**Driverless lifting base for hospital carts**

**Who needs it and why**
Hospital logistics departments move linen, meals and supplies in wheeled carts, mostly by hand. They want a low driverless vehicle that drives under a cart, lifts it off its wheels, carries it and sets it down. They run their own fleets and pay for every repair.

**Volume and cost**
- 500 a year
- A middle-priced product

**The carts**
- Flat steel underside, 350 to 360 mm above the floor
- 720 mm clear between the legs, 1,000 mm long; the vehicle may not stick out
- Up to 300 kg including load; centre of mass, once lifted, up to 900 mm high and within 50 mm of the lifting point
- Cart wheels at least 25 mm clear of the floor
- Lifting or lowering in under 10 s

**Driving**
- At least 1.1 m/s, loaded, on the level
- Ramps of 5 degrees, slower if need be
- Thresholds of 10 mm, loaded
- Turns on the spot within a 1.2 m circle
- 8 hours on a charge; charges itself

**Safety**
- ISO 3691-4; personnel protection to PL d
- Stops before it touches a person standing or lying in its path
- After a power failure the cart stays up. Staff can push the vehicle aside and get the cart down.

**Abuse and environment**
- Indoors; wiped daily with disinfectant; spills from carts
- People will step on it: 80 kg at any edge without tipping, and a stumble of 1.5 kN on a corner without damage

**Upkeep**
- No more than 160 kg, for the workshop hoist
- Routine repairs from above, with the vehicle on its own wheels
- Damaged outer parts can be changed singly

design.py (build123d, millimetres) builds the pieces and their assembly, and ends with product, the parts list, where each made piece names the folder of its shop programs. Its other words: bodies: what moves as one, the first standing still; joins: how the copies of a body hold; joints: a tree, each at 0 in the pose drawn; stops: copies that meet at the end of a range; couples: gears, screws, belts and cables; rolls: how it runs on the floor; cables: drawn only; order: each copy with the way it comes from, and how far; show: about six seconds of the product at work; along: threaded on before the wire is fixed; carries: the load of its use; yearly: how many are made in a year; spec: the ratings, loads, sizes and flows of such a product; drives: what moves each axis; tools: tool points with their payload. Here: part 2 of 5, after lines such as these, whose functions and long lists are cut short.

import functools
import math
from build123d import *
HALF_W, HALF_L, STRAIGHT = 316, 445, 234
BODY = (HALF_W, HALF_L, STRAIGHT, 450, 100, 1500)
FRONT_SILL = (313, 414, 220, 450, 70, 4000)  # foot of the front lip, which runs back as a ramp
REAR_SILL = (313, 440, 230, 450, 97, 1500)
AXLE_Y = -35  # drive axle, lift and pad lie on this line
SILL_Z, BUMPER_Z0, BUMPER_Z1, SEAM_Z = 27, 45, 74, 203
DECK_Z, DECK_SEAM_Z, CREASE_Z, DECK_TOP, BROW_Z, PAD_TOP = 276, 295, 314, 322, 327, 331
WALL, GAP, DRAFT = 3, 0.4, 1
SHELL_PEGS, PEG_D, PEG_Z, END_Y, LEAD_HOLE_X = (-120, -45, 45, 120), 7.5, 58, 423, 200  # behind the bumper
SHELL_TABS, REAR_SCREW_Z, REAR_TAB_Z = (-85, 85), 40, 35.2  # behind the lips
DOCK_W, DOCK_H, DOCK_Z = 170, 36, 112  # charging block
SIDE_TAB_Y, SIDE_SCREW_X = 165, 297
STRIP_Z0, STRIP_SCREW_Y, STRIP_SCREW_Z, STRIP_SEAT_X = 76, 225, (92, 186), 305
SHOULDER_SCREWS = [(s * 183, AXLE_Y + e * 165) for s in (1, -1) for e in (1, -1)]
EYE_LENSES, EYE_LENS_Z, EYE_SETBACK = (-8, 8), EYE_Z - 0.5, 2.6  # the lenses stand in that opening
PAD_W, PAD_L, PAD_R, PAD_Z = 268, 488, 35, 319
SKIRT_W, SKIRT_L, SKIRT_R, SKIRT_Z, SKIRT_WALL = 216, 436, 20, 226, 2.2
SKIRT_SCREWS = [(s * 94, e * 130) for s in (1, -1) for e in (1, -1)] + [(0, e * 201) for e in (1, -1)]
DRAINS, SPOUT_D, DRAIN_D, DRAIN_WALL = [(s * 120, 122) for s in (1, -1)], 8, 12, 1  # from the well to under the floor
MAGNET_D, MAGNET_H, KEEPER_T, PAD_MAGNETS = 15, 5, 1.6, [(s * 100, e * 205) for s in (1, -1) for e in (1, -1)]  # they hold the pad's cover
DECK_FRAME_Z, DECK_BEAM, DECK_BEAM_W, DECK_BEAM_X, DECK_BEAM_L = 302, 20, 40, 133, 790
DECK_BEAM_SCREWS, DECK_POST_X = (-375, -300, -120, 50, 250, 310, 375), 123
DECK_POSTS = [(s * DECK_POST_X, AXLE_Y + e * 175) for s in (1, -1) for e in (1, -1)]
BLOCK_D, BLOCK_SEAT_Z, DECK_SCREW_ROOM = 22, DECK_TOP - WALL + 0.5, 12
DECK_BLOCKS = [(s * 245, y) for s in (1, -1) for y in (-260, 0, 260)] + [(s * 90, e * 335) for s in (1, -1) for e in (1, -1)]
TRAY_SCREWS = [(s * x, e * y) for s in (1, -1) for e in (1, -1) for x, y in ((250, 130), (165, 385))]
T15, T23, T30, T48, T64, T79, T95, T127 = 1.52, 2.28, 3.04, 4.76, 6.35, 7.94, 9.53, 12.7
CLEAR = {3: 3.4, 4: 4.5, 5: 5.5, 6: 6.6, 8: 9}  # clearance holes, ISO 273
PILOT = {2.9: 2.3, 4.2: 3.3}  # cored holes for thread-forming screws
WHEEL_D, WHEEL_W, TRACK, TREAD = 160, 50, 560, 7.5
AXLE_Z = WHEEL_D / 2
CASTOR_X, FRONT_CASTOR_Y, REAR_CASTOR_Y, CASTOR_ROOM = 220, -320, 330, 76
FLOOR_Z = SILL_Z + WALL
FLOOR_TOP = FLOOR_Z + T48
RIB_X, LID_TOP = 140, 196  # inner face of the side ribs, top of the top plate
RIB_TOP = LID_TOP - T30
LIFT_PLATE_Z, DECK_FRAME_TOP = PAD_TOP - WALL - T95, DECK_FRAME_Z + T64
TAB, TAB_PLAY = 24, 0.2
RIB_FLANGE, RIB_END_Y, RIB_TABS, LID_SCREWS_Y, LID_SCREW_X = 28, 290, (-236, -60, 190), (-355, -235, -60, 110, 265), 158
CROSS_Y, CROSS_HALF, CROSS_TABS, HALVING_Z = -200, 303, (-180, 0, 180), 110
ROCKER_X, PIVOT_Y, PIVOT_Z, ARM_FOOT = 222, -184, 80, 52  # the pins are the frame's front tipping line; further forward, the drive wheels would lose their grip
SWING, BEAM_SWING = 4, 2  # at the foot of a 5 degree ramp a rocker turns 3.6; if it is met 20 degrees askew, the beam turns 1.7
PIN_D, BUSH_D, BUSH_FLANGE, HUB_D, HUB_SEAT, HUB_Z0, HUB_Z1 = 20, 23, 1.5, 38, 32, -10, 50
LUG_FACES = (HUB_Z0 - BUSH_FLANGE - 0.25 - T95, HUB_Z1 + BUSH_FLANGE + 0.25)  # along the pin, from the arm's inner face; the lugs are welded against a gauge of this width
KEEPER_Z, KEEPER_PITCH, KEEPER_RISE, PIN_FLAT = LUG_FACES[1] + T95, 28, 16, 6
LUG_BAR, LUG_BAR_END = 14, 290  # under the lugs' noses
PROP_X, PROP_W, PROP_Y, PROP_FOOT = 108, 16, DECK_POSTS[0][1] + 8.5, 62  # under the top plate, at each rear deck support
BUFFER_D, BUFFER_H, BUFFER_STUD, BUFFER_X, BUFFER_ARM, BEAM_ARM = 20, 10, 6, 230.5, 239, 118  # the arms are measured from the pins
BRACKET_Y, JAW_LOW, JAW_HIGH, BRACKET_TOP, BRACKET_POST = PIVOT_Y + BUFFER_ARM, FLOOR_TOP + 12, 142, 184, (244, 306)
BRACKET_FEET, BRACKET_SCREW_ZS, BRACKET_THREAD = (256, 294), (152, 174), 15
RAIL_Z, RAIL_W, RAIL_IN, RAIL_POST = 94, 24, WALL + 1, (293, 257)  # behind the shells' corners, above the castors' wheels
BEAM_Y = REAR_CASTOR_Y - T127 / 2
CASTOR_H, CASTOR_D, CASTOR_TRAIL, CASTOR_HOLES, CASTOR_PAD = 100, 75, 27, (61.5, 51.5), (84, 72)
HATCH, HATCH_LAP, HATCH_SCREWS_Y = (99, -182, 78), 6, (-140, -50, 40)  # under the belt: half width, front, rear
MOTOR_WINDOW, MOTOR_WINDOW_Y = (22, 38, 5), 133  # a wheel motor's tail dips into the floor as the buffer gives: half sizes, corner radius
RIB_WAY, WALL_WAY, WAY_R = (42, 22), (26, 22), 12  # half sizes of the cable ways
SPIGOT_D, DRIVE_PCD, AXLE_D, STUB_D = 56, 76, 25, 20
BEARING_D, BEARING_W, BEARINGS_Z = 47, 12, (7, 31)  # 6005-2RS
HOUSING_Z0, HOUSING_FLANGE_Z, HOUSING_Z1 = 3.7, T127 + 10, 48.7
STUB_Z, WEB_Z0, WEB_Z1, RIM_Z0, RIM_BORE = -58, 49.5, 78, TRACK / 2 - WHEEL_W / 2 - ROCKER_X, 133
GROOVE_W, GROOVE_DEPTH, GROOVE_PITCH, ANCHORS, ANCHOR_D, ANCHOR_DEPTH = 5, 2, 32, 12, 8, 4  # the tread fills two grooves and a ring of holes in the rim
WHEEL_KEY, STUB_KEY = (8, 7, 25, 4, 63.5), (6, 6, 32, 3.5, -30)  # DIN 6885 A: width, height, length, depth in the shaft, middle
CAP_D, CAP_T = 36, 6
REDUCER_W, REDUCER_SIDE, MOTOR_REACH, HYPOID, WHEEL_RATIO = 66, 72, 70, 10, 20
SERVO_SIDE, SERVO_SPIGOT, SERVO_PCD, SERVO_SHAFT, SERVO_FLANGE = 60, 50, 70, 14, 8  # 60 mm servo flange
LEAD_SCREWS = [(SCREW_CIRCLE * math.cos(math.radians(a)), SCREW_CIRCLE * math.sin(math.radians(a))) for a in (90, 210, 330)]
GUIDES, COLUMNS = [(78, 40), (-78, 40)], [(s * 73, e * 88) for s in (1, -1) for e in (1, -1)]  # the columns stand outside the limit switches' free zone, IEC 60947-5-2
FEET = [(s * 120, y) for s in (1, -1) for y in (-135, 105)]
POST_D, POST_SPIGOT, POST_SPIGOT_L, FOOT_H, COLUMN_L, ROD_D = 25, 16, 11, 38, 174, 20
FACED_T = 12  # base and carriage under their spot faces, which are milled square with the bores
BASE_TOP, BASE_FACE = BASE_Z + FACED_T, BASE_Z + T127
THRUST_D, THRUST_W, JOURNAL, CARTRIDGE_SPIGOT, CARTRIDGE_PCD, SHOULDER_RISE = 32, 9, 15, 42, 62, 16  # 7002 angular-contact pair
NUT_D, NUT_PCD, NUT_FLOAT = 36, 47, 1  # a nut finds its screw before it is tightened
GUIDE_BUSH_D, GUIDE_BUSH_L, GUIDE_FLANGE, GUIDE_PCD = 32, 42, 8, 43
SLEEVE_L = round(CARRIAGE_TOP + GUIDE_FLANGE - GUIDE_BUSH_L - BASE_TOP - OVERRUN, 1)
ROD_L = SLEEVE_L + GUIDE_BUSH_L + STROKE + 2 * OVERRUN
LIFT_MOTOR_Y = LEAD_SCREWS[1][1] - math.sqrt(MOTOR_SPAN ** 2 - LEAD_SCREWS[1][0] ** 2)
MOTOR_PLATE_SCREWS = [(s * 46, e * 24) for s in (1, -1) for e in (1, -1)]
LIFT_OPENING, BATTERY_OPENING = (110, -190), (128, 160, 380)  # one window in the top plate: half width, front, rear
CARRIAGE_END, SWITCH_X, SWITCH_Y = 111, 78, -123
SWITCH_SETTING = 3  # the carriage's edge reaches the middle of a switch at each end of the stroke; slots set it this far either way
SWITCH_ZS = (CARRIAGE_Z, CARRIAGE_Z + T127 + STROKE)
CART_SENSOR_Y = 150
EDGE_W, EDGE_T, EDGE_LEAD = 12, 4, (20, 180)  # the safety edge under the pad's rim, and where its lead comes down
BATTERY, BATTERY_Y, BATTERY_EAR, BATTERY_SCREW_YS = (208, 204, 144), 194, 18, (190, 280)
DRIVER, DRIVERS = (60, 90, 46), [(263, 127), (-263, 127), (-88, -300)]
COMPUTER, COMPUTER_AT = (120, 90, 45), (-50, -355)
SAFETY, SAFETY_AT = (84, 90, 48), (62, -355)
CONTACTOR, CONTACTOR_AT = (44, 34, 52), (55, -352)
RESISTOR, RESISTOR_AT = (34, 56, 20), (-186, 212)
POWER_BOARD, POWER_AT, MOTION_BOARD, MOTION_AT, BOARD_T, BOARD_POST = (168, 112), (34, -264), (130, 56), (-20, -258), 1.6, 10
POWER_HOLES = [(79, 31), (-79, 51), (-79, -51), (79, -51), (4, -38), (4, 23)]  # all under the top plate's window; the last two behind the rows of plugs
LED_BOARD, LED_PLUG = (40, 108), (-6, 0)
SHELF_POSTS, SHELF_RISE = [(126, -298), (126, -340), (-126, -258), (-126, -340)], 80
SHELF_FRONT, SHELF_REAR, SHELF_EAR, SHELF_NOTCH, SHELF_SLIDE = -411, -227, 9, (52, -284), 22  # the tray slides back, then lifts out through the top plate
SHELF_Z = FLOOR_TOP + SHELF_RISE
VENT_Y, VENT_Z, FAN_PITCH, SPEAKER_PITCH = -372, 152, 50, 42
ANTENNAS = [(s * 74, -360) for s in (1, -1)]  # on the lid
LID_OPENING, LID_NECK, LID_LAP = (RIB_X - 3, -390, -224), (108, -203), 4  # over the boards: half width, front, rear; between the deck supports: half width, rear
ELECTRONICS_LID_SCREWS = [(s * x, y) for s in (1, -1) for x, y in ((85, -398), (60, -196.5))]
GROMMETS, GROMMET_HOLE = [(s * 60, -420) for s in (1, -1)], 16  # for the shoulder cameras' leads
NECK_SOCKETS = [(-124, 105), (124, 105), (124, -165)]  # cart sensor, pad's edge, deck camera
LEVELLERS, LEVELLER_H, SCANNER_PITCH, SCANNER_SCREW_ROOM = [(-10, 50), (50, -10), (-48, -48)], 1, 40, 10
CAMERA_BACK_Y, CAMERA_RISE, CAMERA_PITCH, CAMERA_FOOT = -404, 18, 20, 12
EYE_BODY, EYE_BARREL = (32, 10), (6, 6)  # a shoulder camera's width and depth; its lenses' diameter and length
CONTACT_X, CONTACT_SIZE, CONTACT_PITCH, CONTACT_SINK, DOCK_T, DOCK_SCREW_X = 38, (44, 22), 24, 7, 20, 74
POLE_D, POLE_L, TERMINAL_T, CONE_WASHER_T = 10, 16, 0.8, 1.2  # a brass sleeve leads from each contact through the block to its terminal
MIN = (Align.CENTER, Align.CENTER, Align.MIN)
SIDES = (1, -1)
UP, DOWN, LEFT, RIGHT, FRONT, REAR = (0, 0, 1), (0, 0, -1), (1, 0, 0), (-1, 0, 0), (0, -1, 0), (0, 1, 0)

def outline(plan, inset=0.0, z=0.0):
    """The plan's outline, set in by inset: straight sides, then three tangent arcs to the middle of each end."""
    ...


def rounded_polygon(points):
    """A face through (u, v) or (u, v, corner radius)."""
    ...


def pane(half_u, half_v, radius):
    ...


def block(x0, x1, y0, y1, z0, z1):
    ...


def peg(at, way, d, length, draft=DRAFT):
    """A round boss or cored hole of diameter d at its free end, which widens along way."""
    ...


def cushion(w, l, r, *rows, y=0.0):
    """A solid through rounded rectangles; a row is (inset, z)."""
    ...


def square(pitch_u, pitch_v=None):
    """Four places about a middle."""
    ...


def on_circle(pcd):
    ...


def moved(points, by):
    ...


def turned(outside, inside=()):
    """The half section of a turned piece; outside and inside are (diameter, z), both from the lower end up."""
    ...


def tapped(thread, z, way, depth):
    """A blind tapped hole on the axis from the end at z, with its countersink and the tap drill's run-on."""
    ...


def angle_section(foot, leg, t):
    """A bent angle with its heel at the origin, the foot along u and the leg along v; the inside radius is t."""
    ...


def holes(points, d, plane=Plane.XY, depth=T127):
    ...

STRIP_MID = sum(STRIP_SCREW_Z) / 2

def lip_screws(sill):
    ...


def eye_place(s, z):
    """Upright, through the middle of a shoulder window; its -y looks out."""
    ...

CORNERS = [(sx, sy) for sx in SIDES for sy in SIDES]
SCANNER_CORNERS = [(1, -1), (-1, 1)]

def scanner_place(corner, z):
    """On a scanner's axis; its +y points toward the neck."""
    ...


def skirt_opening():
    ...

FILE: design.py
def make_deck_block():
    """Bonded under the top skin; takes a screw from the deck frame."""
    height = BLOCK_SEAT_Z - DECK_FRAME_TOP
    with BuildPart() as boss:
        Cone(4, 4.2, height - 2, align=MIN)
        with Locations((0, 0, height - 2)):
            Cylinder(BLOCK_D / 2, 1.97, align=MIN)
        Cone(PILOT[4.2] / 2, PILOT[4.2] / 2 + 0.11, height, align=MIN, mode=Mode.SUBTRACT)
    return boss.part


def pad_body(wall=0.0):
    pad = cushion(PAD_W, PAD_L, PAD_R, (wall - 0.3, PAD_Z - 10), (wall + 0.3, PAD_TOP - wall))
    return pad.fillet(4 - wall, pad.edges().group_by(Axis.Z)[-1])


def make_pad_cover():
    with BuildPart() as cover:
        add(pad_body())
        add([pad_body(WALL), block(-200, 200, -300, 300, 250, PAD_Z)], mode=Mode.SUBTRACT)
    return cover.part


def skirt_body(wall=0.0):
    skirt = cushion(SKIRT_W, SKIRT_L, SKIRT_R, (wall - 0.3, SKIRT_Z - 10), (wall + 2, LIFT_PLATE_Z - wall))
    return skirt.fillet(6 - wall, skirt.edges().group_by(Axis.Z)[-1])


def skirt_window():
    return Pos(0, 0, LIFT_PLATE_Z) * pane(SKIRT_W / 2 - 21, SKIRT_L / 2 - 26, 10)


def make_pad_skirt():
    with BuildPart() as skirt:
        add(skirt_body())
        add([skirt_body(SKIRT_WALL), block(-200, 200, -300, 300, 200, SKIRT_Z)], mode=Mode.SUBTRACT)
        extrude(skirt_window(), SKIRT_WALL, dir=(0, 0, -1), mode=Mode.SUBTRACT)
        add([peg((x, y, LIFT_PLATE_Z), (0, 0, -1), CLEAR[4], SKIRT_WALL, 0) for x, y in SKIRT_SCREWS], mode=Mode.SUBTRACT)
    return skirt.part


# ======== Frame: laser-cut steel, located by tabs and welded

def ears(size, at):
    """Screw holes in the two end flanges of a boxed unit."""
    return moved(square(size[0] - 14, size[1] + 11), at)


def board_holes(size, at=(0, 0)):
    return moved(square(size[0] - 10, size[1] - 10), at)


def foot_line(a, b, tabs):
    """The lower edge of an upright plate from a to b, with its tabs into the floor."""
    steps = ((-1, FLOOR_TOP), (-1, FLOOR_Z + 1), (1, FLOOR_Z + 1), (1, FLOOR_TOP))
    return [(a, FLOOR_TOP), *[(u + e * TAB / 2, z) for u in tabs for e, z in steps], (b, FLOOR_TOP)]


LUG_XS = [s * (ROCKER_X + z + T95 / 2) for s in SIDES for z in LUG_FACES]
LUG_REACH = KEEPER_RISE + 10
LUG_TAB_Y, LUG_NOSE, WALL_TABS, LUG_TOP = PIVOT_Y - 7, PIVOT_Y + LUG_REACH, (-95, 95), PIVOT_Z + LUG_REACH
PROP_TAB_X = (PROP_X + RIB_X) / 2
BEAM_BUFFERS = [(s * BEAM_ARM, REAR_CASTOR_Y) for s in SIDES]
BRACKET_FOOT_SCREWS = [(s * x, BRACKET_Y) for s in SIDES for x in BRACKET_FEET]
SIDE_SCREWS = [(s * SIDE_SCREW_X, e * SIDE_TAB_Y) for s, e in CORNERS]
LIP_SCREWS = lip_screws(FRONT_SILL) + [(x, -y) for x, y in lip_screws(REAR_SILL)]
FLOOR_UNITS = [(DRIVER, at) for at in DRIVERS] + [(CONTACTOR, CONTACTOR_AT), (RESISTOR, RESISTOR_AT)]
FLOOR_UNIT_SCREWS = [p for size, at in FLOOR_UNITS for p in ears(size, at)]
HATCH_SCREWS = [(s * (HATCH[0] + HATCH_LAP), y) for s in SIDES for y in HATCH_SCREWS_Y]
BATTERY_SCREWS = [(s * (BATTERY[0] / 2 + BATTERY_EAR - 8), y) for s in SIDES for y in BATTERY_SCREW_YS]


def make_floor_plate():
    slot = lambda at, u, v: Pos(*at) * pane(u / 2 + TAB_PLAY, v / 2 + TAB_PLAY, 0)
    with BuildPart() as floor:
        with BuildSketch(Plane.XY.offset(FLOOR_Z)):
            add(Face(outline(FRONT_SILL, 6)) & Pos(0, -250) * pane(400, 250, 0))
            add(Face(outline(REAR_SILL, 6)) & Pos(0, 250) * pane(400, 250, 0))
            for s in SIDES:
                for e, y in ((-1, -FRONT_CASTOR_Y), (1, REAR_CASTOR_Y)):  # castor wells
                    well = [(-CASTOR_ROOM, 200, 0), (-CASTOR_ROOM, -CASTOR_ROOM, 70), (34, -CASTOR_ROOM, 20), (73, -31, 10), (200, -31, 0), (200, 200, 0)]
                    add(rounded_polygon([(s * (CASTOR_X + u), e * (y + v), r) for u, v, r in well]), mode=Mode.SUBTRACT)
                arch = [(200, -75, 0), (28, -75, 5), (28, -45, 5), (-REDUCER_W - 6, -45, 5), (-REDUCER_W - 6, 45, 5), (28, 45, 5), (28, 75, 5), (200, 75, 0)]  # wheel and reducer dip into it
                add(rounded_polygon([(s * (ROCKER_X + u), AXLE_Y + v, r) for u, v, r in arch]), mode=Mode.SUBTRACT)
                add(Pos(s * (ROCKER_X - REDUCER_W / 2), MOTOR_WINDOW_Y) * pane(*MOTOR_WINDOW), mode=Mode.SUBTRACT)
            slots = [slot((s * (RIB_X + T30 / 2), y), T30, TAB) for s in SIDES for y in RIB_TABS] + [slot((x, CROSS_Y + T48 / 2), TAB, T48) for x in CROSS_TABS]
            slots += [slot((x, LUG_TAB_Y), T95, TAB) for x in LUG_XS] + [slot((x, BEAM_Y + z + T95 / 2), TAB, T95) for x in WALL_TABS for z in LUG_FACES]
            slots += [slot((s * PROP_TAB_X, PROP_Y + T95 / 2), TAB, T95) for s in SIDES]
            add(slots, mode=Mode.SUBTRACT)
            add(Pos(0, (HATCH[1] + HATCH[2]) / 2) * pane(HATCH[0], (HATCH[2] - HATCH[1]) / 2, 15), mode=Mode.SUBTRACT)
            m4 = SIDE_SCREWS + LIP_SCREWS + FLOOR_UNIT_SCREWS + HATCH_SCREWS
            for d, places in ((CLEAR[8], moved(FEET, (0, AXLE_Y))), (CLEAR[5], SHELF_POSTS + BRACKET_FOOT_SCREWS), (6, BATTERY_SCREWS), (5, BEAM_BUFFERS), (4, m4),
                              (3, moved(POWER_HOLES, POWER_AT)), (DRAIN_D + 0.3, DRAINS)):
                with Locations(*places):
                    Circle(d / 2, mode=Mode.SUBTRACT)
        extrude(amount=T48)
    return floor.part


def make_belt_cover():
    """Behind it lie the belt and the screws that tension it."""
    half, front, rear = HATCH
    with BuildPart() as cover:
        with BuildSketch(Plane.XY.offset(FLOOR_Z - T30)):
            with Locations((0, (front + rear) / 2)):
                RectangleRounded(2 * half + 4 * HATCH_LAP, rear - front + 10, 10)
            with Locations(*HATCH_SCREWS):
                Circle(CLEAR[4] / 2, mode=Mode.SUBTRACT)
        extrude(amount=T30)
    return cover.part


RIB_WAYS = [(-258, 155), (-85, 150), (205, 150)]  # y, z
CROSS_WAYS = [(s * x, 140) for s in SIDES for x in (42, 104)]  # x, z
LID_WAYS = [(s * 215, e * 242) for s, e in SCANNER_CORNERS]  # the scanners' plugs hang through them
WALL_Y = END_Y - T48


def make_side_rib(s):
    """Its top flange turns outward. The left one carries the loudspeaker, the right one the fan."""
    gap = (BEAM_Y + LUG_FACES[0] + T95, BEAM_Y + LUG_FACES[1])  # the beam swings here
    edge = [(T95 - END_Y, 250), (T95 - END_Y, 48), *foot_line(-380, WALL_Y, RIB_TABS), (WALL_Y, LUG_TOP), (gap[1], LUG_TOP), (gap[1], 80, 6), (gap[0], 80, 6), (gap[0], 150), (RIB_END_Y, 175), (RIB_END_Y, 250)]
    with BuildPart() as rib:
        with BuildSketch(Plane.XZ):
            add(Pos(RIB_X, RIB_TOP) * angle_section(RIB_FLANGE, RIB_TOP - FLOOR_Z, T30).mirror(Plane.XZ))
        extrude(amount=500, both=True)
        with BuildSketch(Plane.YZ):
            add(rounded_polygon(edge))
            add([Pos(*at) * pane(*RIB_WAY, WAY_R) for at in RIB_WAYS] + [Pos(CROSS_Y + T48 / 2, 0) * pane(T48 / 2 + TAB_PLAY, HALVING_Z, 0)], mode=Mode.SUBTRACT)
            with Locations(*[(BRACKET_Y, z) for z in BRACKET_SCREW_ZS]):
                Circle(CLEAR[5] / 2, mode=Mode.SUBTRACT)
            with Locations((VENT_Y, VENT_Z)):
                Circle(24 if s > 0 else 27, mode=Mode.SUBTRACT)
                with Locations(*square(SPEAKER_PITCH if s > 0 else FAN_PITCH)):
                    Circle(1.5, mode=Mode.SUBTRACT)
        extrude(amount=300, mode=Mode.INTERSECT)
        add(holes([(LID_SCREW_X, y) for y in LID_SCREWS_Y], 7, Plane.XY.offset(RIB_TOP - T30), T30), mode=Mode.SUBTRACT)  # for DIN 929 M5 weld nuts
        if s < 0:
            mirror(about=Plane.YZ, mode=Mode.REPLACE)
    return rib.part


def make_left_rib():
    return make_side_rib(1)


def make_right_rib():
    return make_side_rib(-1)


def make_cross_rib():
    """Halved into the side ribs, and set over the pivot lugs; the rockers pass through its two tall windows. Its two horns prop the top plate at the front deck supports."""
    top, jamb = RIB_TOP - 2 * T30 - 0.5, ROCKER_X + LUG_FACES[1]
    inner, outer = ROCKER_X + LUG_FACES[0], ROCKER_X + LUG_FACES[1] + T95 + TAB_PLAY
    with BuildPart() as rib:
        with BuildSketch(Plane.XZ):
            add(rounded_polygon([*foot_line(-CROSS_HALF, CROSS_HALF, CROSS_TABS), (CROSS_HALF, top, 10), (-CROSS_HALF, top, 10)]))
            for s in SIDES:
                horn = [(PROP_X - 8, top), (RIB_X, top), (RIB_X, RIB_TOP), (PROP_X, RIB_TOP)]
                add(rounded_polygon([(s * x, z) for x, z in horn]))
                window = [(inner, 0, 0), (outer, 0, 0), (outer, LUG_TOP, 0), (jamb, LUG_TOP, 0), (jamb, 158, 10), (162, 158, 10), (162, LUG_TOP, 4), (inner, LUG_TOP, 0)]
                add(rounded_polygon([(s * x, z, r) for x, z, r in window]), mode=Mode.SUBTRACT)
                add(Pos(s * (RIB_X + T30 / 2), HALVING_Z + 50) * pane(T30 / 2 + TAB_PLAY, 50.2, 0), mode=Mode.SUBTRACT)
            add([Pos(*at) * pane(*WALL_WAY, WAY_R) for at in CROSS_WAYS], mode=Mode.SUBTRACT)
        extrude(amount=-T48)
    return rib.part


def make_deck_prop():
    """Takes a rear deck support's load from the top plate down to floor and side rib; the loom passes between it and the rib."""
    edge = PROP_X + PROP_W
    with BuildPart() as prop:
        with BuildSketch(Plane.XZ):
            add(rounded_polygon([*foot_line(PROP_X, RIB_X, [PROP_TAB_X]), (RIB_X, PROP_FOOT), (edge, PROP_FOOT, 6), (edge, RIB_TOP), (PROP_X, RIB_TOP)]))
        extrude(amount=T95 / 2, both=True)
    return prop.part


def pivot_holes(u, turn=0):
    """For a pin and its keeper's screws, which lie above it unless they are turned."""
    pin = Pos(u, PIVOT_Z) * Rot(0, 0, turn)
    return [pin * Face(Wire.make_circle(PIN_D / 2))] + [pin * Pos(s * KEEPER_PITCH / 2, KEEPER_RISE) * Face(Wire.make_circle(2.5)) for s in SIDES]


def make_pivot_lug():
    """It passes through the cross rib; the keeper lies behind the pin, where a driver reaches it."""
    back, nose, notch = PIVOT_Y - LUG_REACH, LUG_NOSE, FLOOR_TOP + LUG_BAR + TAB_PLAY
    with BuildPart() as lug:
        with BuildSketch(Plane.YZ):
            add(rounded_polygon([*foot_line(back, nose - LUG_BAR, [LUG_TAB_Y]), (nose - LUG_BAR, notch), (nose, notch), (nose, LUG_TOP, 6), (back, LUG_TOP, 6)]))
            add(pivot_holes(PIVOT_Y, -90), mode=Mode.SUBTRACT)
        extrude(amount=T95 / 2, both=True)
    return lug.part


LUG_BAR_L = LUG_BAR_END - RIB_X - T30


def make_lug_tie():
    """Joins a rocker's two lugs to the side rib, so that the floor is not bent when the wheel is pushed sideways."""
    with BuildPart() as tie:
        Box(LUG_BAR_L, LUG_BAR, LUG_BAR, align=MIN)
    return tie.part


POST_L = RAIL_Z - FLOOR_TOP


def make_rail_post():
    with BuildPart() as post:
        Box(LUG_BAR, LUG_BAR, POST_L, align=MIN)
    return post.part


def make_corner_rail():
    """Backs a shell's corner from the side rib round to a post on the floor. Drawn at the rear left; turned over, it fits the other hand."""
    root, (x, y), half = RIB_X + T30, RAIL_POST, LUG_BAR / 2
    with BuildPart() as rail:
        with BuildSketch():
            add(Face(outline(BODY, RAIL_IN), [outline(BODY, RAIL_IN + RAIL_W)]))
            add(rounded_polygon([(root, 380), (x - 30, y - half), (x + half, y - half), (x + half, y + half), (x + half + 20, y + half + 20), (340, HALF_L),
                                 (root + 30, HALF_L), (root, END_Y - T95)]), mode=Mode.INTERSECT)
            add(rounded_polygon([(root, 385), (root + 50, 406), (root + 50, END_Y - T95), (root, END_Y - T95)]))  # a broad foot on the rib
        extrude(amount=T79 / 2, both=True)
    return rail.part


PILOT_DEPTH = BRACKET_TOP - JAW_HIGH - 10


def make_stop_bracket():
    """Screwed between floor and side rib. Its jaws carry a rocker's two buffers, and its post keeps the wheel's spray off the driver."""
    root, (inner, outer), jaw = RIB_X + T30, BRACKET_POST, BUFFER_X - BUFFER_D / 2 + 1
    with BuildPart() as bracket:
        with BuildSketch(Plane.XZ):
            add(rounded_polygon([(jaw, FLOOR_TOP), (outer, FLOOR_TOP), (outer, BRACKET_TOP, 10), (root, BRACKET_TOP), (root, JAW_HIGH), (inner, JAW_HIGH, 3), (inner, JAW_LOW, 3), (jaw, JAW_LOW)]))
        extrude(amount=T95 / 2, both=True)
        add([Pos(x, 0, 0) * tapped(5, FLOOR_TOP, 1, BRACKET_THREAD) for x in BRACKET_FEET], mode=Mode.SUBTRACT)
        add([Pos(0, 0, z) * Rot(0, 90, 0) * tapped(5, root, 1, BRACKET_THREAD) for z in BRACKET_SCREW_ZS], mode=Mode.SUBTRACT)
        add([peg((BUFFER_X, 0, FLOOR_TOP), UP, 5, BRACKET_TOP, 0), peg((BUFFER_X, 0, BRACKET_TOP), DOWN, CLEAR[5], PILOT_DEPTH, 0)], mode=Mode.SUBTRACT)
    return bracket.part


def make_beam_wall():
    with BuildPart() as wall:
        with BuildSketch(Plane.XZ):
            add(rounded_polygon([*foot_line(-RIB_X, RIB_X, WALL_TABS), (RIB_X, LUG_TOP), (-RIB_X, LUG_TOP)]))
            add(pivot_holes(0) + [Pos(s * 82, 71) * pane(32, 14, 12) for s in SIDES], mode=Mode.SUBTRACT)
        extrude(amount=-T95)
    return wall.part


BALLAST_Y = BEAM_Y + LUG_FACES[1] + T95 + 1.6


def make_ballast_plate():
    """Two of them stand between beam wall and rear wall, and hold the front up under a step. The beam's pin and keeper go in through the notch."""
    with BuildPart() as plate:
        with BuildSketch(Plane.XZ):
            add(mirrored([(RIB_X - 4, FLOOR_TOP, 0), (RIB_X - 4, 100, 6), (30, 100, 6), (30, 62, 6)]))
        extrude(amount=-T127)
    return plate.part


FRONT_WALL_THREAD = 10


def make_front_wall():
    with BuildPart() as wall:
        with BuildSketch(Plane.XZ):
            with Locations((0, BUMPER_Z0 + WALL + 14)):
                RectangleRounded(2 * RIB_X + 16, 28, 3)
            with Locations(*[(x, PEG_Z) for x in SHELL_PEGS]):
                Circle(PEG_D / 2 + 0.5, mode=Mode.SUBTRACT)
        extrude(amount=-T95)
        add([Pos(x, T95 / 2, 0) * tapped(4, BUMPER_Z0 + WALL, 1, FRONT_WALL_THREAD) for x in SHELL_TABS], mode=Mode.SUBTRACT)
    return wall.part


def make_rear_wall():
    """Carries the rear shell and the charging block; the beam's pin goes in through its window."""
    half, top, wide = RIB_X + 4, DOCK_Z + 22, CONTACT_X + 25
    window = [(26, 66, 5), (26, DOCK_Z - 16, 4), (wide, DOCK_Z - 16, 5), (wide, DOCK_Z + 12, 5)]
    with BuildPart() as wall:
        with BuildSketch(Plane.XZ):
            add(rounded_polygon([(-half, FLOOR_TOP), (half, FLOOR_TOP), (half, LUG_TOP + 4), (100, top), (-100, top), (-half, LUG_TOP + 4)]))
            add(rounded_polygon(window + [(-x, z, r) for x, z, r in window[::-1]]), mode=Mode.SUBTRACT)
            with Locations(*[(x, PEG_Z) for x in SHELL_PEGS]):
                Circle(PEG_D / 2 + 0.5, mode=Mode.SUBTRACT)
            with Locations(*[(x, REAR_SCREW_Z) for x in SHELL_TABS], *[(s * DOCK_SCREW_X, DOCK_Z) for s in SIDES]):
                Circle(2, mode=Mode.SUBTRACT)
        extrude(amount=-T48)
    return wall.part


LID_SCREWS = [(s * LID_SCREW_X, y) for s in SIDES for y in LID_SCREWS_Y]
LEVELLER_HOLES, SCANNER_SCREW_HOLES = ([tuple((scanner_place(c, 0) * Pos(*p)).position)[:2] for c in SCANNER_CORNERS for p in places] for places in (LEVELLERS, square(SCANNER_PITCH)))
CAMERA_FEET = [(s * CAMERA_PITCH / 2, CAMERA_FOOT) for s in SIDES]
EYE_BRACKETS = [eye_place(s, LID_TOP) * Pos(0, EYE_SETBACK + EYE_BARREL[1] + EYE_BODY[1], 0) for s in SIDES]
EYE_FEET = [tuple((bracket * Pos(*p)).position)[:2] for bracket in EYE_BRACKETS for p in CAMERA_FEET]


def mirrored(half):
    """A face from the corners of its left half."""
    return rounded_polygon(half + [(-x, y, r) for x, y, r in half[::-1]])


def make_electronics_lid():
    """Keeps drips off the boards, and is the antennas' ground plane."""
    (wide, front, rear), (narrow, _), (tongue, nose), (_, tail) = LID_OPENING, LID_NECK, *ELECTRONICS_LID_SCREWS[:2]
    half = [(tongue + 12, nose - 6, 3), (tongue + 12, front - LID_LAP, 2), (wide + LID_LAP, front - LID_LAP, 6), (wide + LID_LAP, rear + LID_LAP, 6),
            (narrow + LID_LAP, rear + LID_LAP, 2), (narrow + LID_LAP, tail + 5, 6)]
    with BuildPart() as lid:
        with BuildSketch(Plane.XY.offset(LID_TOP)):
            add(mirrored(half))
            for d, places in ((CLEAR[3], ELECTRONICS_LID_SCREWS), (10.5, ANTENNAS)):
                with Locations(*places):
                    Circle(d / 2, mode=Mode.SUBTRACT)
        extrude(amount=T15)
    return lid.part

def make_top_plate():
    """It stays on, with its levelled scanners and cameras. The battery comes out through its rear window; the tray, and then power board, contactor and lift driver, through the front one; the wheel drivers through the side ones."""
    (half, front), (wide, step, rear) = LIFT_OPENING, BATTERY_OPENING
    (bay, bay_front, bay_rear), neck = LID_OPENING, LID_NECK
    with BuildPart() as plate:
        with BuildSketch(Plane.XY.offset(RIB_TOP)):
            add(Face(outline(BODY, 6)))
            windows = [mirrored([(half, front, 10), (half, step, 6), (wide, step, 6), (wide, rear, 10)]),
                       mirrored([(bay, bay_front, 6), (bay, bay_rear, 4), (neck[0], bay_rear, 4), (*neck, 4)])]
            windows += [Pos(*at) * pane(*RIB_WAY, WAY_R) for at in LID_WAYS]
            add(windows + [Pos(s * 251, 125) * pane(46, 60, 8) for s in SIDES], mode=Mode.SUBTRACT)
            add([Pos(s * HALF_W, e * (STRAIGHT + 6)) * pane(22, 27, 5) for s, e in CORNERS], mode=Mode.SUBTRACT)  # for the light strips
            for d, places in ((CLEAR[5], LID_SCREWS), (CLEAR[8], DECK_POSTS), (GROMMET_HOLE, GROMMETS), (12.5, NECK_SOCKETS), (DRAIN_D + 0.6, DRAINS), (CLEAR[4], SHOULDER_SCREWS),
                              (SCANNER_SCREW_ROOM, SCANNER_SCREW_HOLES), (3, LEVELLER_HOLES + ELECTRONICS_LID_SCREWS + EYE_FEET)):
                with Locations(*places):
                    Circle(d / 2, mode=Mode.SUBTRACT)
        extrude(amount=T30)
    return plate.part


SUPPORT_L = DECK_FRAME_Z - DECK_BEAM - LID_TOP
SUPPORT = [(17, 0), (18, 0.5), (18, SUPPORT_L - 0.5), (17, SUPPORT_L)]
THREAD_DEPTH = 18


def make_deck_support():
    with BuildPart() as support:
        revolve(turned(SUPPORT), Axis.Z)
        add([tapped(8, 0, 1, THREAD_DEPTH), tapped(6, SUPPORT_L, -1, THREAD_DEPTH)], mode=Mode.SUBTRACT)
    return support.part


BEAM_SCREWS = [(s * DECK_BEAM_X, y) for s in SIDES for y in DECK_BEAM_SCREWS]
DECK_BEAM_HOLES = ([(x - DECK_BEAM_X, y, d) for d, places in ((CLEAR[6], DECK_POSTS), (SPOUT_D + 1, DRAINS)) for x, y in places if x > 0]
                   + [(0, y, CLEAR[4]) for y in DECK_BEAM_SCREWS])


def make_deck_beam():
    """Lies on two supports and carries the deck's overhanging ends. Drawn on the left; turned over, it is the right one."""
    with BuildPart() as beam:
        Box(DECK_BEAM_W, DECK_BEAM_L, DECK_BEAM)
        for x, y, d in DECK_BEAM_HOLES:
            with Locations((x, y)):
                Hole(d / 2)
    return beam.part


def make_deck_frame():
    """With its beams it bears a step of 1.5 kN on any corner of the deck: 150 MPa in a beam, and a drop of 6.5 of the 12 that are free over a scanner."""
    with BuildPart() as frame:
        with BuildSketch(Plane.XY.offset(DECK_FRAME_Z)):
            add(Face(outline(BODY, 24)))
            add(Pos(0, 0, -DECK_FRAME_Z) * skirt_opening(), mode=Mode.SUBTRACT)
            add([Pos(0, 262) * pane(100, 38, 14), Pos(0, -320) * pane(55, 30, 14)], mode=Mode.SUBTRACT)
            for d, places in ((DECK_SCREW_ROOM + 1, DECK_POSTS), (SPOUT_D + 1, DRAINS), (CLEAR[4], DECK_BLOCKS), (4, TRAY_SCREWS + BEAM_SCREWS), (3, moved(CAMERA_FEET, (0, CAMERA_BACK_Y)))):
                with Locations(*places):
                    Circle(d / 2, mode=Mode.SUBTRACT)
        extrude(amount=T64)
    return frame.part


SHELF_UNIT_SCREWS = ears(COMPUTER, COMPUTER_AT) + ears(SAFETY, SAFETY_AT)


def make_electronics_tray():
    """Its open rear left corner lets the leads up from the power board, and leaves the fuses and the battery's plug free."""
    left, right = SAFETY_AT[0] + SAFETY[0] / 2 + 3, COMPUTER_AT[0] - COMPUTER[0] / 2 - 3
    (x, y), (notch_x, notch_y), tongue = SHELF_POSTS[1], SHELF_NOTCH, MOTION_AT[0] - MOTION_BOARD[0] / 2 - 10
    ear, ear_front, ear_rear = x + SHELF_EAR - 1, y - SHELF_EAR, SHELF_POSTS[2][1] + SHELF_EAR
    edge = [(left, SHELF_FRONT), (left, ear_front), (ear, ear_front), (ear, notch_y), (notch_x, notch_y), (notch_x, SHELF_REAR), (tongue, SHELF_REAR), (tongue, ear_rear),
            (-ear, ear_rear), (-ear, ear_front), (right, ear_front), (right, SHELF_FRONT)]
    with BuildPart() as tray:
        with BuildSketch(Plane.XY.offset(SHELF_Z)):
            add(rounded_polygon([(*corner, 4) for corner in edge]))
            for d, places in ((CLEAR[5], SHELF_POSTS), (4, SHELF_UNIT_SCREWS), (3, board_holes(MOTION_BOARD, MOTION_AT))):
                with Locations(*places):
                    Circle(d / 2, mode=Mode.SUBTRACT)
        extrude(amount=T48)
    return tray.part


def make_scanner_plate():
    """Stands on three spacers, which are picked to level the scan in the middle of the slot. The heads of the scanner's screws dip into the top plate."""
    with BuildPart() as plate:
        with BuildSketch():
            add(rounded_polygon([(-56, -56, 6), (34, -38, 6), (62, -10, 6), (-10, 62, 6), (-38, 34, 6)]))
            with Locations(*square(SCANNER_PITCH)):
                Circle(CLEAR[4] / 2, mode=Mode.SUBTRACT)
            with Locations(*LEVELLERS):
                Circle(CLEAR[3] / 2, mode=Mode.SUBTRACT)
        extrude(amount=T30)
    return plate.part


def make_camera_bracket():
    """The camera sits on the face y = 0."""
    with BuildPart() as bracket:
        with BuildSketch(Plane.YZ):
            add(angle_section(CAMERA_FOOT + 5, CAMERA_RISE + 4.5, T23))
        extrude(amount=CAMERA_PITCH / 2 + 8, both=True)
        add(holes(CAMERA_FEET, CLEAR[3]), mode=Mode.SUBTRACT)
        add(holes([(s * CAMERA_PITCH / 2, CAMERA_RISE) for s in SIDES], CLEAR[3], Plane.XZ.offset(-T23)), mode=Mode.SUBTRACT)
    return bracket.part


CONTACT_SCREWS = [s * CONTACT_X + e * CONTACT_PITCH / 2 for s in SIDES for e in SIDES]
POLE_XS, HOLD_XS = CONTACT_SCREWS[::3], CONTACT_SCREWS[1:3]  # a contact's outer screw clamps its lead, the inner one holds it in the block
DOCK_BORE, POLE_HOLE = 8, POLE_D + 0.2


def contact_seat():
    return pane(CONTACT_SIZE[0] / 2 + 0.3, CONTACT_SIZE[1] / 2 + 0.3, 5.3)


def make_charging_block():
    with BuildPart() as dock:
        with BuildSketch():
            RectangleRounded(DOCK_W, DOCK_H, 6)
        extrude(amount=DOCK_T)
        with BuildSketch(Plane.XY.offset(DOCK_T)):
            with Locations(*[(s * CONTACT_X, 0) for s in SIDES]):
                add(contact_seat())
        extrude(amount=-CONTACT_SINK, mode=Mode.SUBTRACT)
        for xs, d in ((POLE_XS, POLE_HOLE), (HOLD_XS, CLEAR[5])):
            with Locations(*[(x, 0, DOCK_T) for x in xs]):
                Hole(d / 2)
        with Locations(*[(s * DOCK_SCREW_X, 0, DOCK_T) for s in SIDES]):
            CounterBoreHole(CLEAR[4] / 2, 5, DOCK_BORE)
    return dock.part


def make_charging_contact():
    with BuildPart() as contact:
        with BuildSketch():
            RectangleRounded(*CONTACT_SIZE, 5)
            with GridLocations(CONTACT_PITCH, 0, 2, 1):
                Circle(2.5, mode=Mode.SUBTRACT)
        extrude(amount=T79)
    return contact.part


def make_board(size, places):
    with BuildPart() as board:
        with BuildSketch():
            RectangleRounded(*size, 2)
            with Locations(*places):
                Circle(1.6, mode=Mode.SUBTRACT)
        extrude(amount=BOARD_T)
    return board.part


LED_HOLES = [(6 - LED_BOARD[0] / 2, z - STRIP_MID) for z in STRIP_SCREW_Z]


def make_led_board():
    return make_board(LED_BOARD, LED_HOLES)


def make_power_board():
    return make_board(POWER_BOARD, POWER_HOLES)


def make_motion_board():
    return make_board(MOTION_BOARD, board_holes(MOTION_BOARD))


# ======== Suspension and wheel drive but for the tread

PAD_SEAT = CASTOR_H + T95
HUB_HOLE = HUB_SEAT + 0.4


def stop_face(arm, buffer_z, swing):
    """The height, so far from a pin, of an edge that lies flat on a buffer's face at the end of the swing."""
    way, turn = math.copysign(1, buffer_z - PIVOT_Z), math.radians(swing)
    return PIVOT_Z + way * ((abs(buffer_z - PIVOT_Z) - 0.02) / math.cos(turn) - arm * math.tan(turn))


def make_rocker():
    """Castor at the nose, drive wheel behind the pin; the tapered tail swings between two buffers."""
    nose, boss = FRONT_CASTOR_Y - 36, 48
    root, tip = AXLE_Y - PIVOT_Y, BUFFER_ARM + BUFFER_D / 2 + 5
    low, high = JAW_LOW + BUFFER_H, JAW_HIGH - BUFFER_H
    tail = [(PIVOT_Y + arm, stop_face(arm, z, SWING), r) for arm, z, r in ((root, low, 0), (tip, low, 2), (tip, high, 2), (root, high, 0))]
    with BuildPart() as rocker:
        with BuildSketch(Plane.YZ):
            add(rounded_polygon([(nose, PAD_SEAT), (FRONT_CASTOR_Y + 50, PAD_SEAT, 12), (PIVOT_Y - 50, ARM_FOOT, 15), (AXLE_Y, ARM_FOOT), (AXLE_Y, 115),
                                 (PIVOT_Y - 35, 115, 40), (FRONT_CASTOR_Y + 55, 140, 40), (nose, 124, 6)]))
            add(rounded_polygon(tail))
            with Locations((AXLE_Y, AXLE_Z)):
                Circle(boss)
                Circle(SPIGOT_D / 2, mode=Mode.SUBTRACT)
                with Locations(*on_circle(DRIVE_PCD)):
                    Circle(CLEAR[6] / 2, mode=Mode.SUBTRACT)
            with Locations((PIVOT_Y, PIVOT_Z)):
                Circle(HUB_HOLE / 2, mode=Mode.SUBTRACT)
        extrude(amount=T127)
        chamfer([e for e in rocker.edges().group_by(Axis.X)[-1].filter_by(GeomType.CIRCLE) if abs(e.radius - SPIGOT_D / 2) < 0.01], 0.3)
    return rocker.part


def make_castor_beam():
    foot = [(arm, stop_face(arm, FLOOR_TOP + BUFFER_H, BEAM_SWING), r) for arm, r in ((BEAM_ARM - BUFFER_D, 5), (BEAM_ARM + BUFFER_D / 2 + 4, 1))]
    half = [*foot, (RIB_X - 5, 94, 6), (CASTOR_X - 52, PAD_SEAT, 12), (CASTOR_X + 36, PAD_SEAT, 0), (CASTOR_X + 36, 124, 6), (CASTOR_X - 55, 140, 40), (40, 114, 40)]
    with BuildPart() as beam:
        with BuildSketch(Plane.XZ):
            add(rounded_polygon(half + [(-x, z, r) for x, z, r in half[::-1]]))
            with Locations((0, PIVOT_Z)):
                Circle(HUB_HOLE / 2, mode=Mode.SUBTRACT)
        extrude(amount=-T127)
    return beam.part


def make_castor_pad():
    with BuildPart() as pad:
        with BuildSketch():
            RectangleRounded(*CASTOR_PAD, 8)
            with Locations(*square(*CASTOR_HOLES)):
                Circle(4, mode=Mode.SUBTRACT)
        extrude(amount=T95)
    return pad.part


HUB = [(HUB_SEAT - 1, HUB_Z0), (HUB_SEAT, HUB_Z0 + 0.5), (HUB_SEAT, T127), (HUB_D, T127), (HUB_D, HUB_Z1 - 0.5), (HUB_D - 1, HUB_Z1)]
HUB_BORE = [(BUSH_D + 1, HUB_Z0), (BUSH_D, HUB_Z0 + 0.5), (BUSH_D, HUB_Z1 - 0.5), (BUSH_D + 1, HUB_Z1)]


def make_pivot_hub():
    with BuildPart() as hub:
        revolve(turned(HUB, HUB_BORE), Axis.Z)
    return hub.part


PIN_Z0, PIN_Z1, PIN_FIT = LUG_FACES[0] - 1, KEEPER_Z + 8, PIN_D - 0.04
PIN = [(PIN_FIT - 2, PIN_Z0), (PIN_FIT, PIN_Z0 + 1), (PIN_FIT, PIN_Z1 - 1), (PIN_FIT - 2, PIN_Z1)]
KEEPER_SLOT = 3.3


def make_pivot_pin():
    with BuildPart() as pin:
        revolve(turned(PIN), Axis.Z)
        add(block(-15, 15, PIN_FLAT, 15, KEEPER_Z - 0.1, KEEPER_Z - 0.1 + KEEPER_SLOT), mode=Mode.SUBTRACT)
    return pin.part


def make_keeper_plate():
    with BuildPart() as keeper:
        with BuildSketch():
            with Locations((0, KEEPER_RISE)):
                RectangleRounded(KEEPER_PITCH + 16, 2 * (KEEPER_RISE - PIN_FLAT - 0.15), 3)
                with GridLocations(KEEPER_PITCH, 0, 2, 1):
                    Circle(CLEAR[5] / 2, mode=Mode.SUBTRACT)
        extrude(amount=T30)
    return keeper.part


CLIP_Z = BEARINGS_Z[1] + BEARING_W
BORE_GROOVE, SHAFT_GROOVE = (49.5, CLIP_Z, CLIP_Z + 1.85), (23.9, BEARINGS_Z[0] - 1.3, BEARINGS_Z[0])  # DIN 472 and DIN 471
HOUSING = [(SPIGOT_D - 1.04, HOUSING_Z0), (SPIGOT_D - 0.04, HOUSING_Z0 + 0.5), (SPIGOT_D - 0.04, T127), (89, T127), (90, T127 + 0.5),
           (90, HOUSING_FLANGE_Z - 0.5), (89, HOUSING_FLANGE_Z), (60, HOUSING_FLANGE_Z), (60, HOUSING_Z1 - 0.5), (59, HOUSING_Z1)]
HOUSING_BORE = [(41, HOUSING_Z0), (41, BEARINGS_Z[0]), (BEARING_D, BEARINGS_Z[0]), (BEARING_D, HOUSING_Z1 - 0.8), (BEARING_D + 1.6, HOUSING_Z1)]


def groove(d, z0, z1, inside):
    far = d - 6 if inside else d + 6
    return Solid.revolve(turned([(max(d, far), z0), (max(d, far), z1)], [(min(d, far), z0), (min(d, far), z1)]), 360, Axis.Z)


def make_axle_housing():
    with BuildPart() as housing:
        revolve(turned(HOUSING, HOUSING_BORE), Axis.Z)
        add(groove(*BORE_GROOVE, True), mode=Mode.SUBTRACT)
        add(holes(on_circle(DRIVE_PCD), CLEAR[6], Plane.XY.offset(T127)), mode=Mode.SUBTRACT)
    return housing.part


AXLE_END, BEARING_SEAT = WEB_Z1 - 0.5, AXLE_D + 0.01  # k6
AXLE = [(STUB_D - 2.03, STUB_Z), (STUB_D - 0.03, STUB_Z + 1), (STUB_D - 0.03, 3.5), (AXLE_D - 0.8, 3.5), (BEARING_SEAT, 3.9), (BEARING_SEAT, CLIP_Z), (31, CLIP_Z),
        (31, WEB_Z0), (AXLE_D - 0.03, WEB_Z0), (AXLE_D - 0.03, AXLE_END - 0.5), (AXLE_D - 1.03, AXLE_END)]


def key_shape(key, shaft):
    """A parallel key as it lies in its shaft, toward +y."""
    width, height, length, depth, z = key
    with BuildSketch(mode=Mode.PRIVATE) as plan:
        SlotOverall(length, width)
    return Solid.extrude(Plane((0, shaft / 2 - depth, z), (0, 0, 1), (0, 1, 0)) * plan.face(), (0, height, 0))


def make_drive_axle():
    with BuildPart() as axle:
        revolve(turned(AXLE), Axis.Z)
        add([groove(*SHAFT_GROOVE, False), tapped(8, AXLE_END, -1, THREAD_DEPTH), key_shape(WHEEL_KEY, AXLE_D), key_shape(STUB_KEY, STUB_D)], mode=Mode.SUBTRACT)
    return axle.part


SPACER_L = BEARINGS_Z[1] - BEARINGS_Z[0] - BEARING_W
SPACER = ([(30.4, 0), (31, 0.3), (31, SPACER_L - 0.3), (30.4, SPACER_L)], [(AXLE_D + 0.2, 0), (AXLE_D + 0.2, SPACER_L)])


def make_bearing_spacer():
    with BuildPart() as spacer:
        revolve(turned(*SPACER), Axis.Z)
    return spacer.part


RIM_D, RIM_Z1, HUB_KEYWAY = WHEEL_D - 2 * TREAD, RIM_Z0 + WHEEL_W, AXLE_D / 2 + 3.3
RIM = [(RIM_D, RIM_Z0), (RIM_D, RIM_Z1)]
RIM_INSIDE = [(RIM_BORE + 2, RIM_Z0), (RIM_BORE, RIM_Z0 + 1), (RIM_BORE, WEB_Z0), (AXLE_D + 1.6, WEB_Z0), (AXLE_D, WEB_Z0 + 0.8),
              (AXLE_D, WEB_Z1), (RIM_BORE, WEB_Z1), (RIM_BORE, RIM_Z1 - 1), (RIM_BORE + 2, RIM_Z1)]


GROOVES = [((RIM_Z0 + RIM_Z1 + s * GROOVE_PITCH - GROOVE_W) / 2, (RIM_Z0 + RIM_Z1 + s * GROOVE_PITCH + GROOVE_W) / 2) for s in (-1, 1)]
ANCHOR_PLACES = [Rot(0, 0, 360 * k / ANCHORS) * Pos(RIM_D / 2, 0, (RIM_Z0 + RIM_Z1) / 2) * Rot(0, 90, 0) for k in range(ANCHORS)]


def rim_hollows():
    """What the tread grips: the grooves hold it sideways, the holes carry the torque beside the bond."""
    r = ANCHOR_D / 2
    hole = Solid.revolve(Plane.XZ * rounded_polygon([(0, -ANCHOR_DEPTH - r * math.tan(math.radians(31))), (r, -ANCHOR_DEPTH), (r, 1), (0, 1)]), 360, Axis.Z)
    return [groove(RIM_D - 2 * GROOVE_DEPTH, *zs, False) for zs in GROOVES] + [place * hole for place in ANCHOR_PLACES]


def make_wheel_hub():
    with BuildPart() as hub:
        revolve(turned(RIM, RIM_INSIDE), Axis.Z)
        add(rim_hollows(), mode=Mode.SUBTRACT)
        add(block(0, HUB_KEYWAY, -WHEEL_KEY[0] / 2, WHEEL_KEY[0] / 2, WEB_Z0, WEB_Z1), mode=Mode.SUBTRACT)
    return hub.part


def make_wheel_tread():
    with BuildPart() as tread:
        with BuildSketch(Plane.XZ):
            add(rounded_polygon([(RIM_D / 2, RIM_Z0), (WHEEL_D / 2, RIM_Z0, 3), (WHEEL_D / 2, RIM_Z1, 3), (RIM_D / 2, RIM_Z1)]))
        revolve(axis=Axis.Z)
        add(rim_hollows())
    return tread.part


SINK_D = 18  # for an ISO 10642 M8 head
CAP = ([(CAP_D, 0), (CAP_D, CAP_T - 1), (CAP_D - 2, CAP_T)], [(CLEAR[8], 0), (CLEAR[8], CAP_T - (SINK_D - CLEAR[8]) / 2), (SINK_D, CAP_T)])


def make_end_cap():
    """Holds a wheel on its axle; on a guide rod it is the lift's upper stop."""
    with BuildPart() as cap:
        revolve(turned(*CAP), Axis.Z)
    return cap.part


# ======== Lift

CARTRIDGE_SCREWS = [p for at in LEAD_SCREWS for p in moved(on_circle(CARTRIDGE_PCD), at)]
NUT_SCREWS = [p for at in LEAD_SCREWS for p in moved(on_circle(NUT_PCD), at)]
GUIDE_SCREWS = [p for at in GUIDES for p in moved(on_circle(GUIDE_PCD), at)]
BASE_CLAMPS, CARRIAGE_CLAMPS = square(190, 200), square(68, 100)  # holes that hold the plates on the mill
BASE_SPOTS, CARRIAGE_SPOTS = [(76, LEAD_SCREWS), (32, GUIDES)], [(58, GUIDES), (27, COLUMNS)]
SWITCH_FOOT = [(SWITCH_X + s * 9, SWITCH_Y - 20) for s in SIDES]


def spot_faces(spots):
    return [face for d, places in spots for face in holes(places, d, Plane.XY.offset(FACED_T), 1)]


def seat_edges(part, *sizes):
    """The upper edges of the bores of these diameters."""
    return [e for e in part.edges().filter_by(GeomType.CIRCLE) if e.is_closed and round(2 * e.radius) in sizes and e.arc_center.Z > FACED_T - 0.1]


def make_lift_base():
    notch, back = SERVO_SIDE / 2 + 3, LIFT_MOTOR_Y + SERVO_SIDE / 2 + 6
    with BuildPart() as base:
        with BuildSketch():
            add(rounded_polygon([(135, -155, 12), (135, 120, 12), (-135, 120, 12), (-135, -155, 12), (-notch, -155, 4), (-notch, back, 6), (notch, back, 6), (notch, -155, 4)]))
            Circle(34, mode=Mode.SUBTRACT)
            for d, places in ((CARTRIDGE_SPIGOT, LEAD_SCREWS), (POST_SPIGOT, FEET + GUIDES), (CLEAR[5], CARTRIDGE_SCREWS), (CLEAR[6], BASE_CLAMPS),
                              (5, moved(MOTOR_PLATE_SCREWS, (0, LIFT_MOTOR_Y)) + SWITCH_FOOT)):
                with Locations(*places):
                    Circle(d / 2, mode=Mode.SUBTRACT)
        extrude(amount=T127)
        add(spot_faces(BASE_SPOTS), mode=Mode.SUBTRACT)
        chamfer(seat_edges(base, CARTRIDGE_SPIGOT, POST_SPIGOT), 0.3)
    return base.part


def make_lift_carriage():
    half = [(88, CARRIAGE_END + 4, 14), (106, 62, 14), (106, -62, 14), (92, -CARRIAGE_END, 8), (50, -CARRIAGE_END, 8), (40, -72, 14)]
    with BuildPart() as carriage:
        with BuildSketch():
            add(rounded_polygon(half + [(-x, y, r) for x, y, r in half[::-1]]))
            Circle(34, mode=Mode.SUBTRACT)
            for d, places in ((NUT_D + NUT_FLOAT, LEAD_SCREWS), (GUIDE_BUSH_D, GUIDES), (POST_SPIGOT, COLUMNS), (6, NUT_SCREWS), (5, GUIDE_SCREWS), (CLEAR[6], CARRIAGE_CLAMPS)):
                with Locations(*places):
                    Circle(d / 2, mode=Mode.SUBTRACT)
        extrude(amount=T127)
        add(spot_faces(CARRIAGE_SPOTS), mode=Mode.SUBTRACT)
        chamfer(seat_edges(carriage, GUIDE_BUSH_D, POST_SPIGOT), 0.3)
    return carriage.part


def make_motor_plate():
    """Its slots set the belt's tension."""
    with BuildPart() as plate:
        with BuildSketch():
            RectangleRounded(110, 76, 6)
            Circle(SERVO_SPIGOT / 2 + 0.15, mode=Mode.SUBTRACT)
            with Locations(*on_circle(SERVO_PCD)):
                Circle(CLEAR[5] / 2, mode=Mode.SUBTRACT)
            with Locations(*MOTOR_PLATE_SCREWS):
                SlotOverall(CLEAR[5] + 8, CLEAR[5], rotation=90, mode=Mode.SUBTRACT)
        extrude(amount=T48)
    return plate.part


def post(d, length):
    """A round post on z = 0, with a spigot below that locates it in a plate."""
    spigot = POST_SPIGOT - 0.04
    return [(spigot - 1, -POST_SPIGOT_L), (spigot, 0.5 - POST_SPIGOT_L), (spigot, 0), (d, 0), (d, length - 0.5), (d - 1, length)]


def make_post(d, length):
    with BuildPart() as piece:
        revolve(turned(post(d, length)), Axis.Z)
        add([tapped(8, -POST_SPIGOT_L, 1, THREAD_DEPTH), tapped(8, length, -1, THREAD_DEPTH)], mode=Mode.SUBTRACT)
    return piece.part


def make_lift_foot():
    return make_post(POST_D, FOOT_H)


def make_lift_column():
    return make_post(POST_D, COLUMN_L)


def make_guide_rod():
    return make_post(ROD_D, ROD_L)


SLEEVE = ([(29, 0), (30, 0.5), (30, SLEEVE_L - 0.5), (29, SLEEVE_L)], [(ROD_D + 0.3, 0), (ROD_D + 0.3, SLEEVE_L)])


def make_stop_sleeve():
    with BuildPart() as sleeve:
        revolve(turned(*SLEEVE), Axis.Z)
    return sleeve.part


THRUST_Z = SHOULDER_RISE - 2 * THRUST_W
THRUST_GROOVE = (33.7, SHOULDER_RISE, SHOULDER_RISE + 1.3)  # DIN 472
CARTRIDGE = [(CARTRIDGE_SPIGOT - 1.04, -8), (CARTRIDGE_SPIGOT - 0.04, -7.5), (CARTRIDGE_SPIGOT - 0.04, 0), (73, 0), (74, 0.5), (74, 7.5), (73, 8), (44, 8), (44, 20), (43, 20.5)]
CARTRIDGE_BORE = [(28, -8), (28, THRUST_Z), (THRUST_D, THRUST_Z), (THRUST_D, 20), (THRUST_D + 1, 20.5)]


def make_screw_housing():
    with BuildPart() as housing:
        revolve(turned(CARTRIDGE, CARTRIDGE_BORE), Axis.Z)
        add([groove(*THRUST_GROOVE, True), *holes(on_circle(CARTRIDGE_PCD), 5)], mode=Mode.SUBTRACT)
    return housing.part


SWITCH_HOLES = [(s * 9, z - BASE_FACE) for z in SWITCH_ZS for s in SIDES]


def make_switch_bracket():
    """The limit switches sit on the face y = 0; the foot runs toward -y, and its wide holes set their gap."""
    with BuildPart() as bracket:
        with BuildSketch(Plane.YZ):
            add(angle_section(28, SWITCH_ZS[1] - BASE_FACE + 12, T30).mirror(Plane.YZ))
        extrude(amount=17, both=True)
        add(holes(moved(SWITCH_FOOT, (-SWITCH_X, -SWITCH_Y)), CLEAR[6]), mode=Mode.SUBTRACT)
        with BuildSketch(Plane.XZ):
            with Locations(*SWITCH_HOLES):
                SlotCenterToCenter(2 * SWITCH_SETTING, CLEAR[3], rotation=90)
        extrude(amount=T30, mode=Mode.SUBTRACT)
    return bracket.part


def make_lift_plate():
    """It backs the pad's cover all over, wherever the cart bears on it."""
    with BuildPart() as plate:
        with BuildSketch():
            RectangleRounded(PAD_W - 9, PAD_L - 9, PAD_R - 4.5)
            with Locations(*SKIRT_SCREWS):
                Circle(2, mode=Mode.SUBTRACT)
            with Locations(*PAD_MAGNETS):
                Circle(MAGNET_D / 2 + 0.15, mode=Mode.SUBTRACT)
            with Locations((0, CART_SENSOR_Y)):
                Circle(9, mode=Mode.SUBTRACT)
            with Locations((EDGE_LEAD[0], PAD_L / 2)):  # the safety edge's lead crosses the skirt in this slot
                SlotCenterToCenter(PAD_L - 2 * EDGE_LEAD[1] + 4, 10, rotation=90, mode=Mode.SUBTRACT)
        extrude(amount=T95)
        with Locations(*[(x, y, T95) for x, y in COLUMNS]):
            CounterSinkHole(CLEAR[8] / 2, SINK_D / 2, counter_sink_angle=90)
    return plate.part



HEADS = {"ISO4762": {3: (5.5, 3, 2.5), 4: (7, 4, 3), 5: (8.5, 5, 4), 6: (10, 6, 5), 8: (13, 8, 6)},  # diameter, height, key
         "ISO7380": {3: (5.7, 1.65, 2), 4: (7.6, 2.2, 2.5), 5: (9.5, 2.75, 3), 6: (10.5, 3.3, 4), 8: (14, 4.4, 5)},
         "ISO7380-2": {4: (9.4, 2.2, 2.5)}, "ISO10642": {8: (17.9, 4.96, 5)}, "TAPPING": {2.9: (5.6, 2.4, 2), 4.2: (8, 3.5, 3)}}
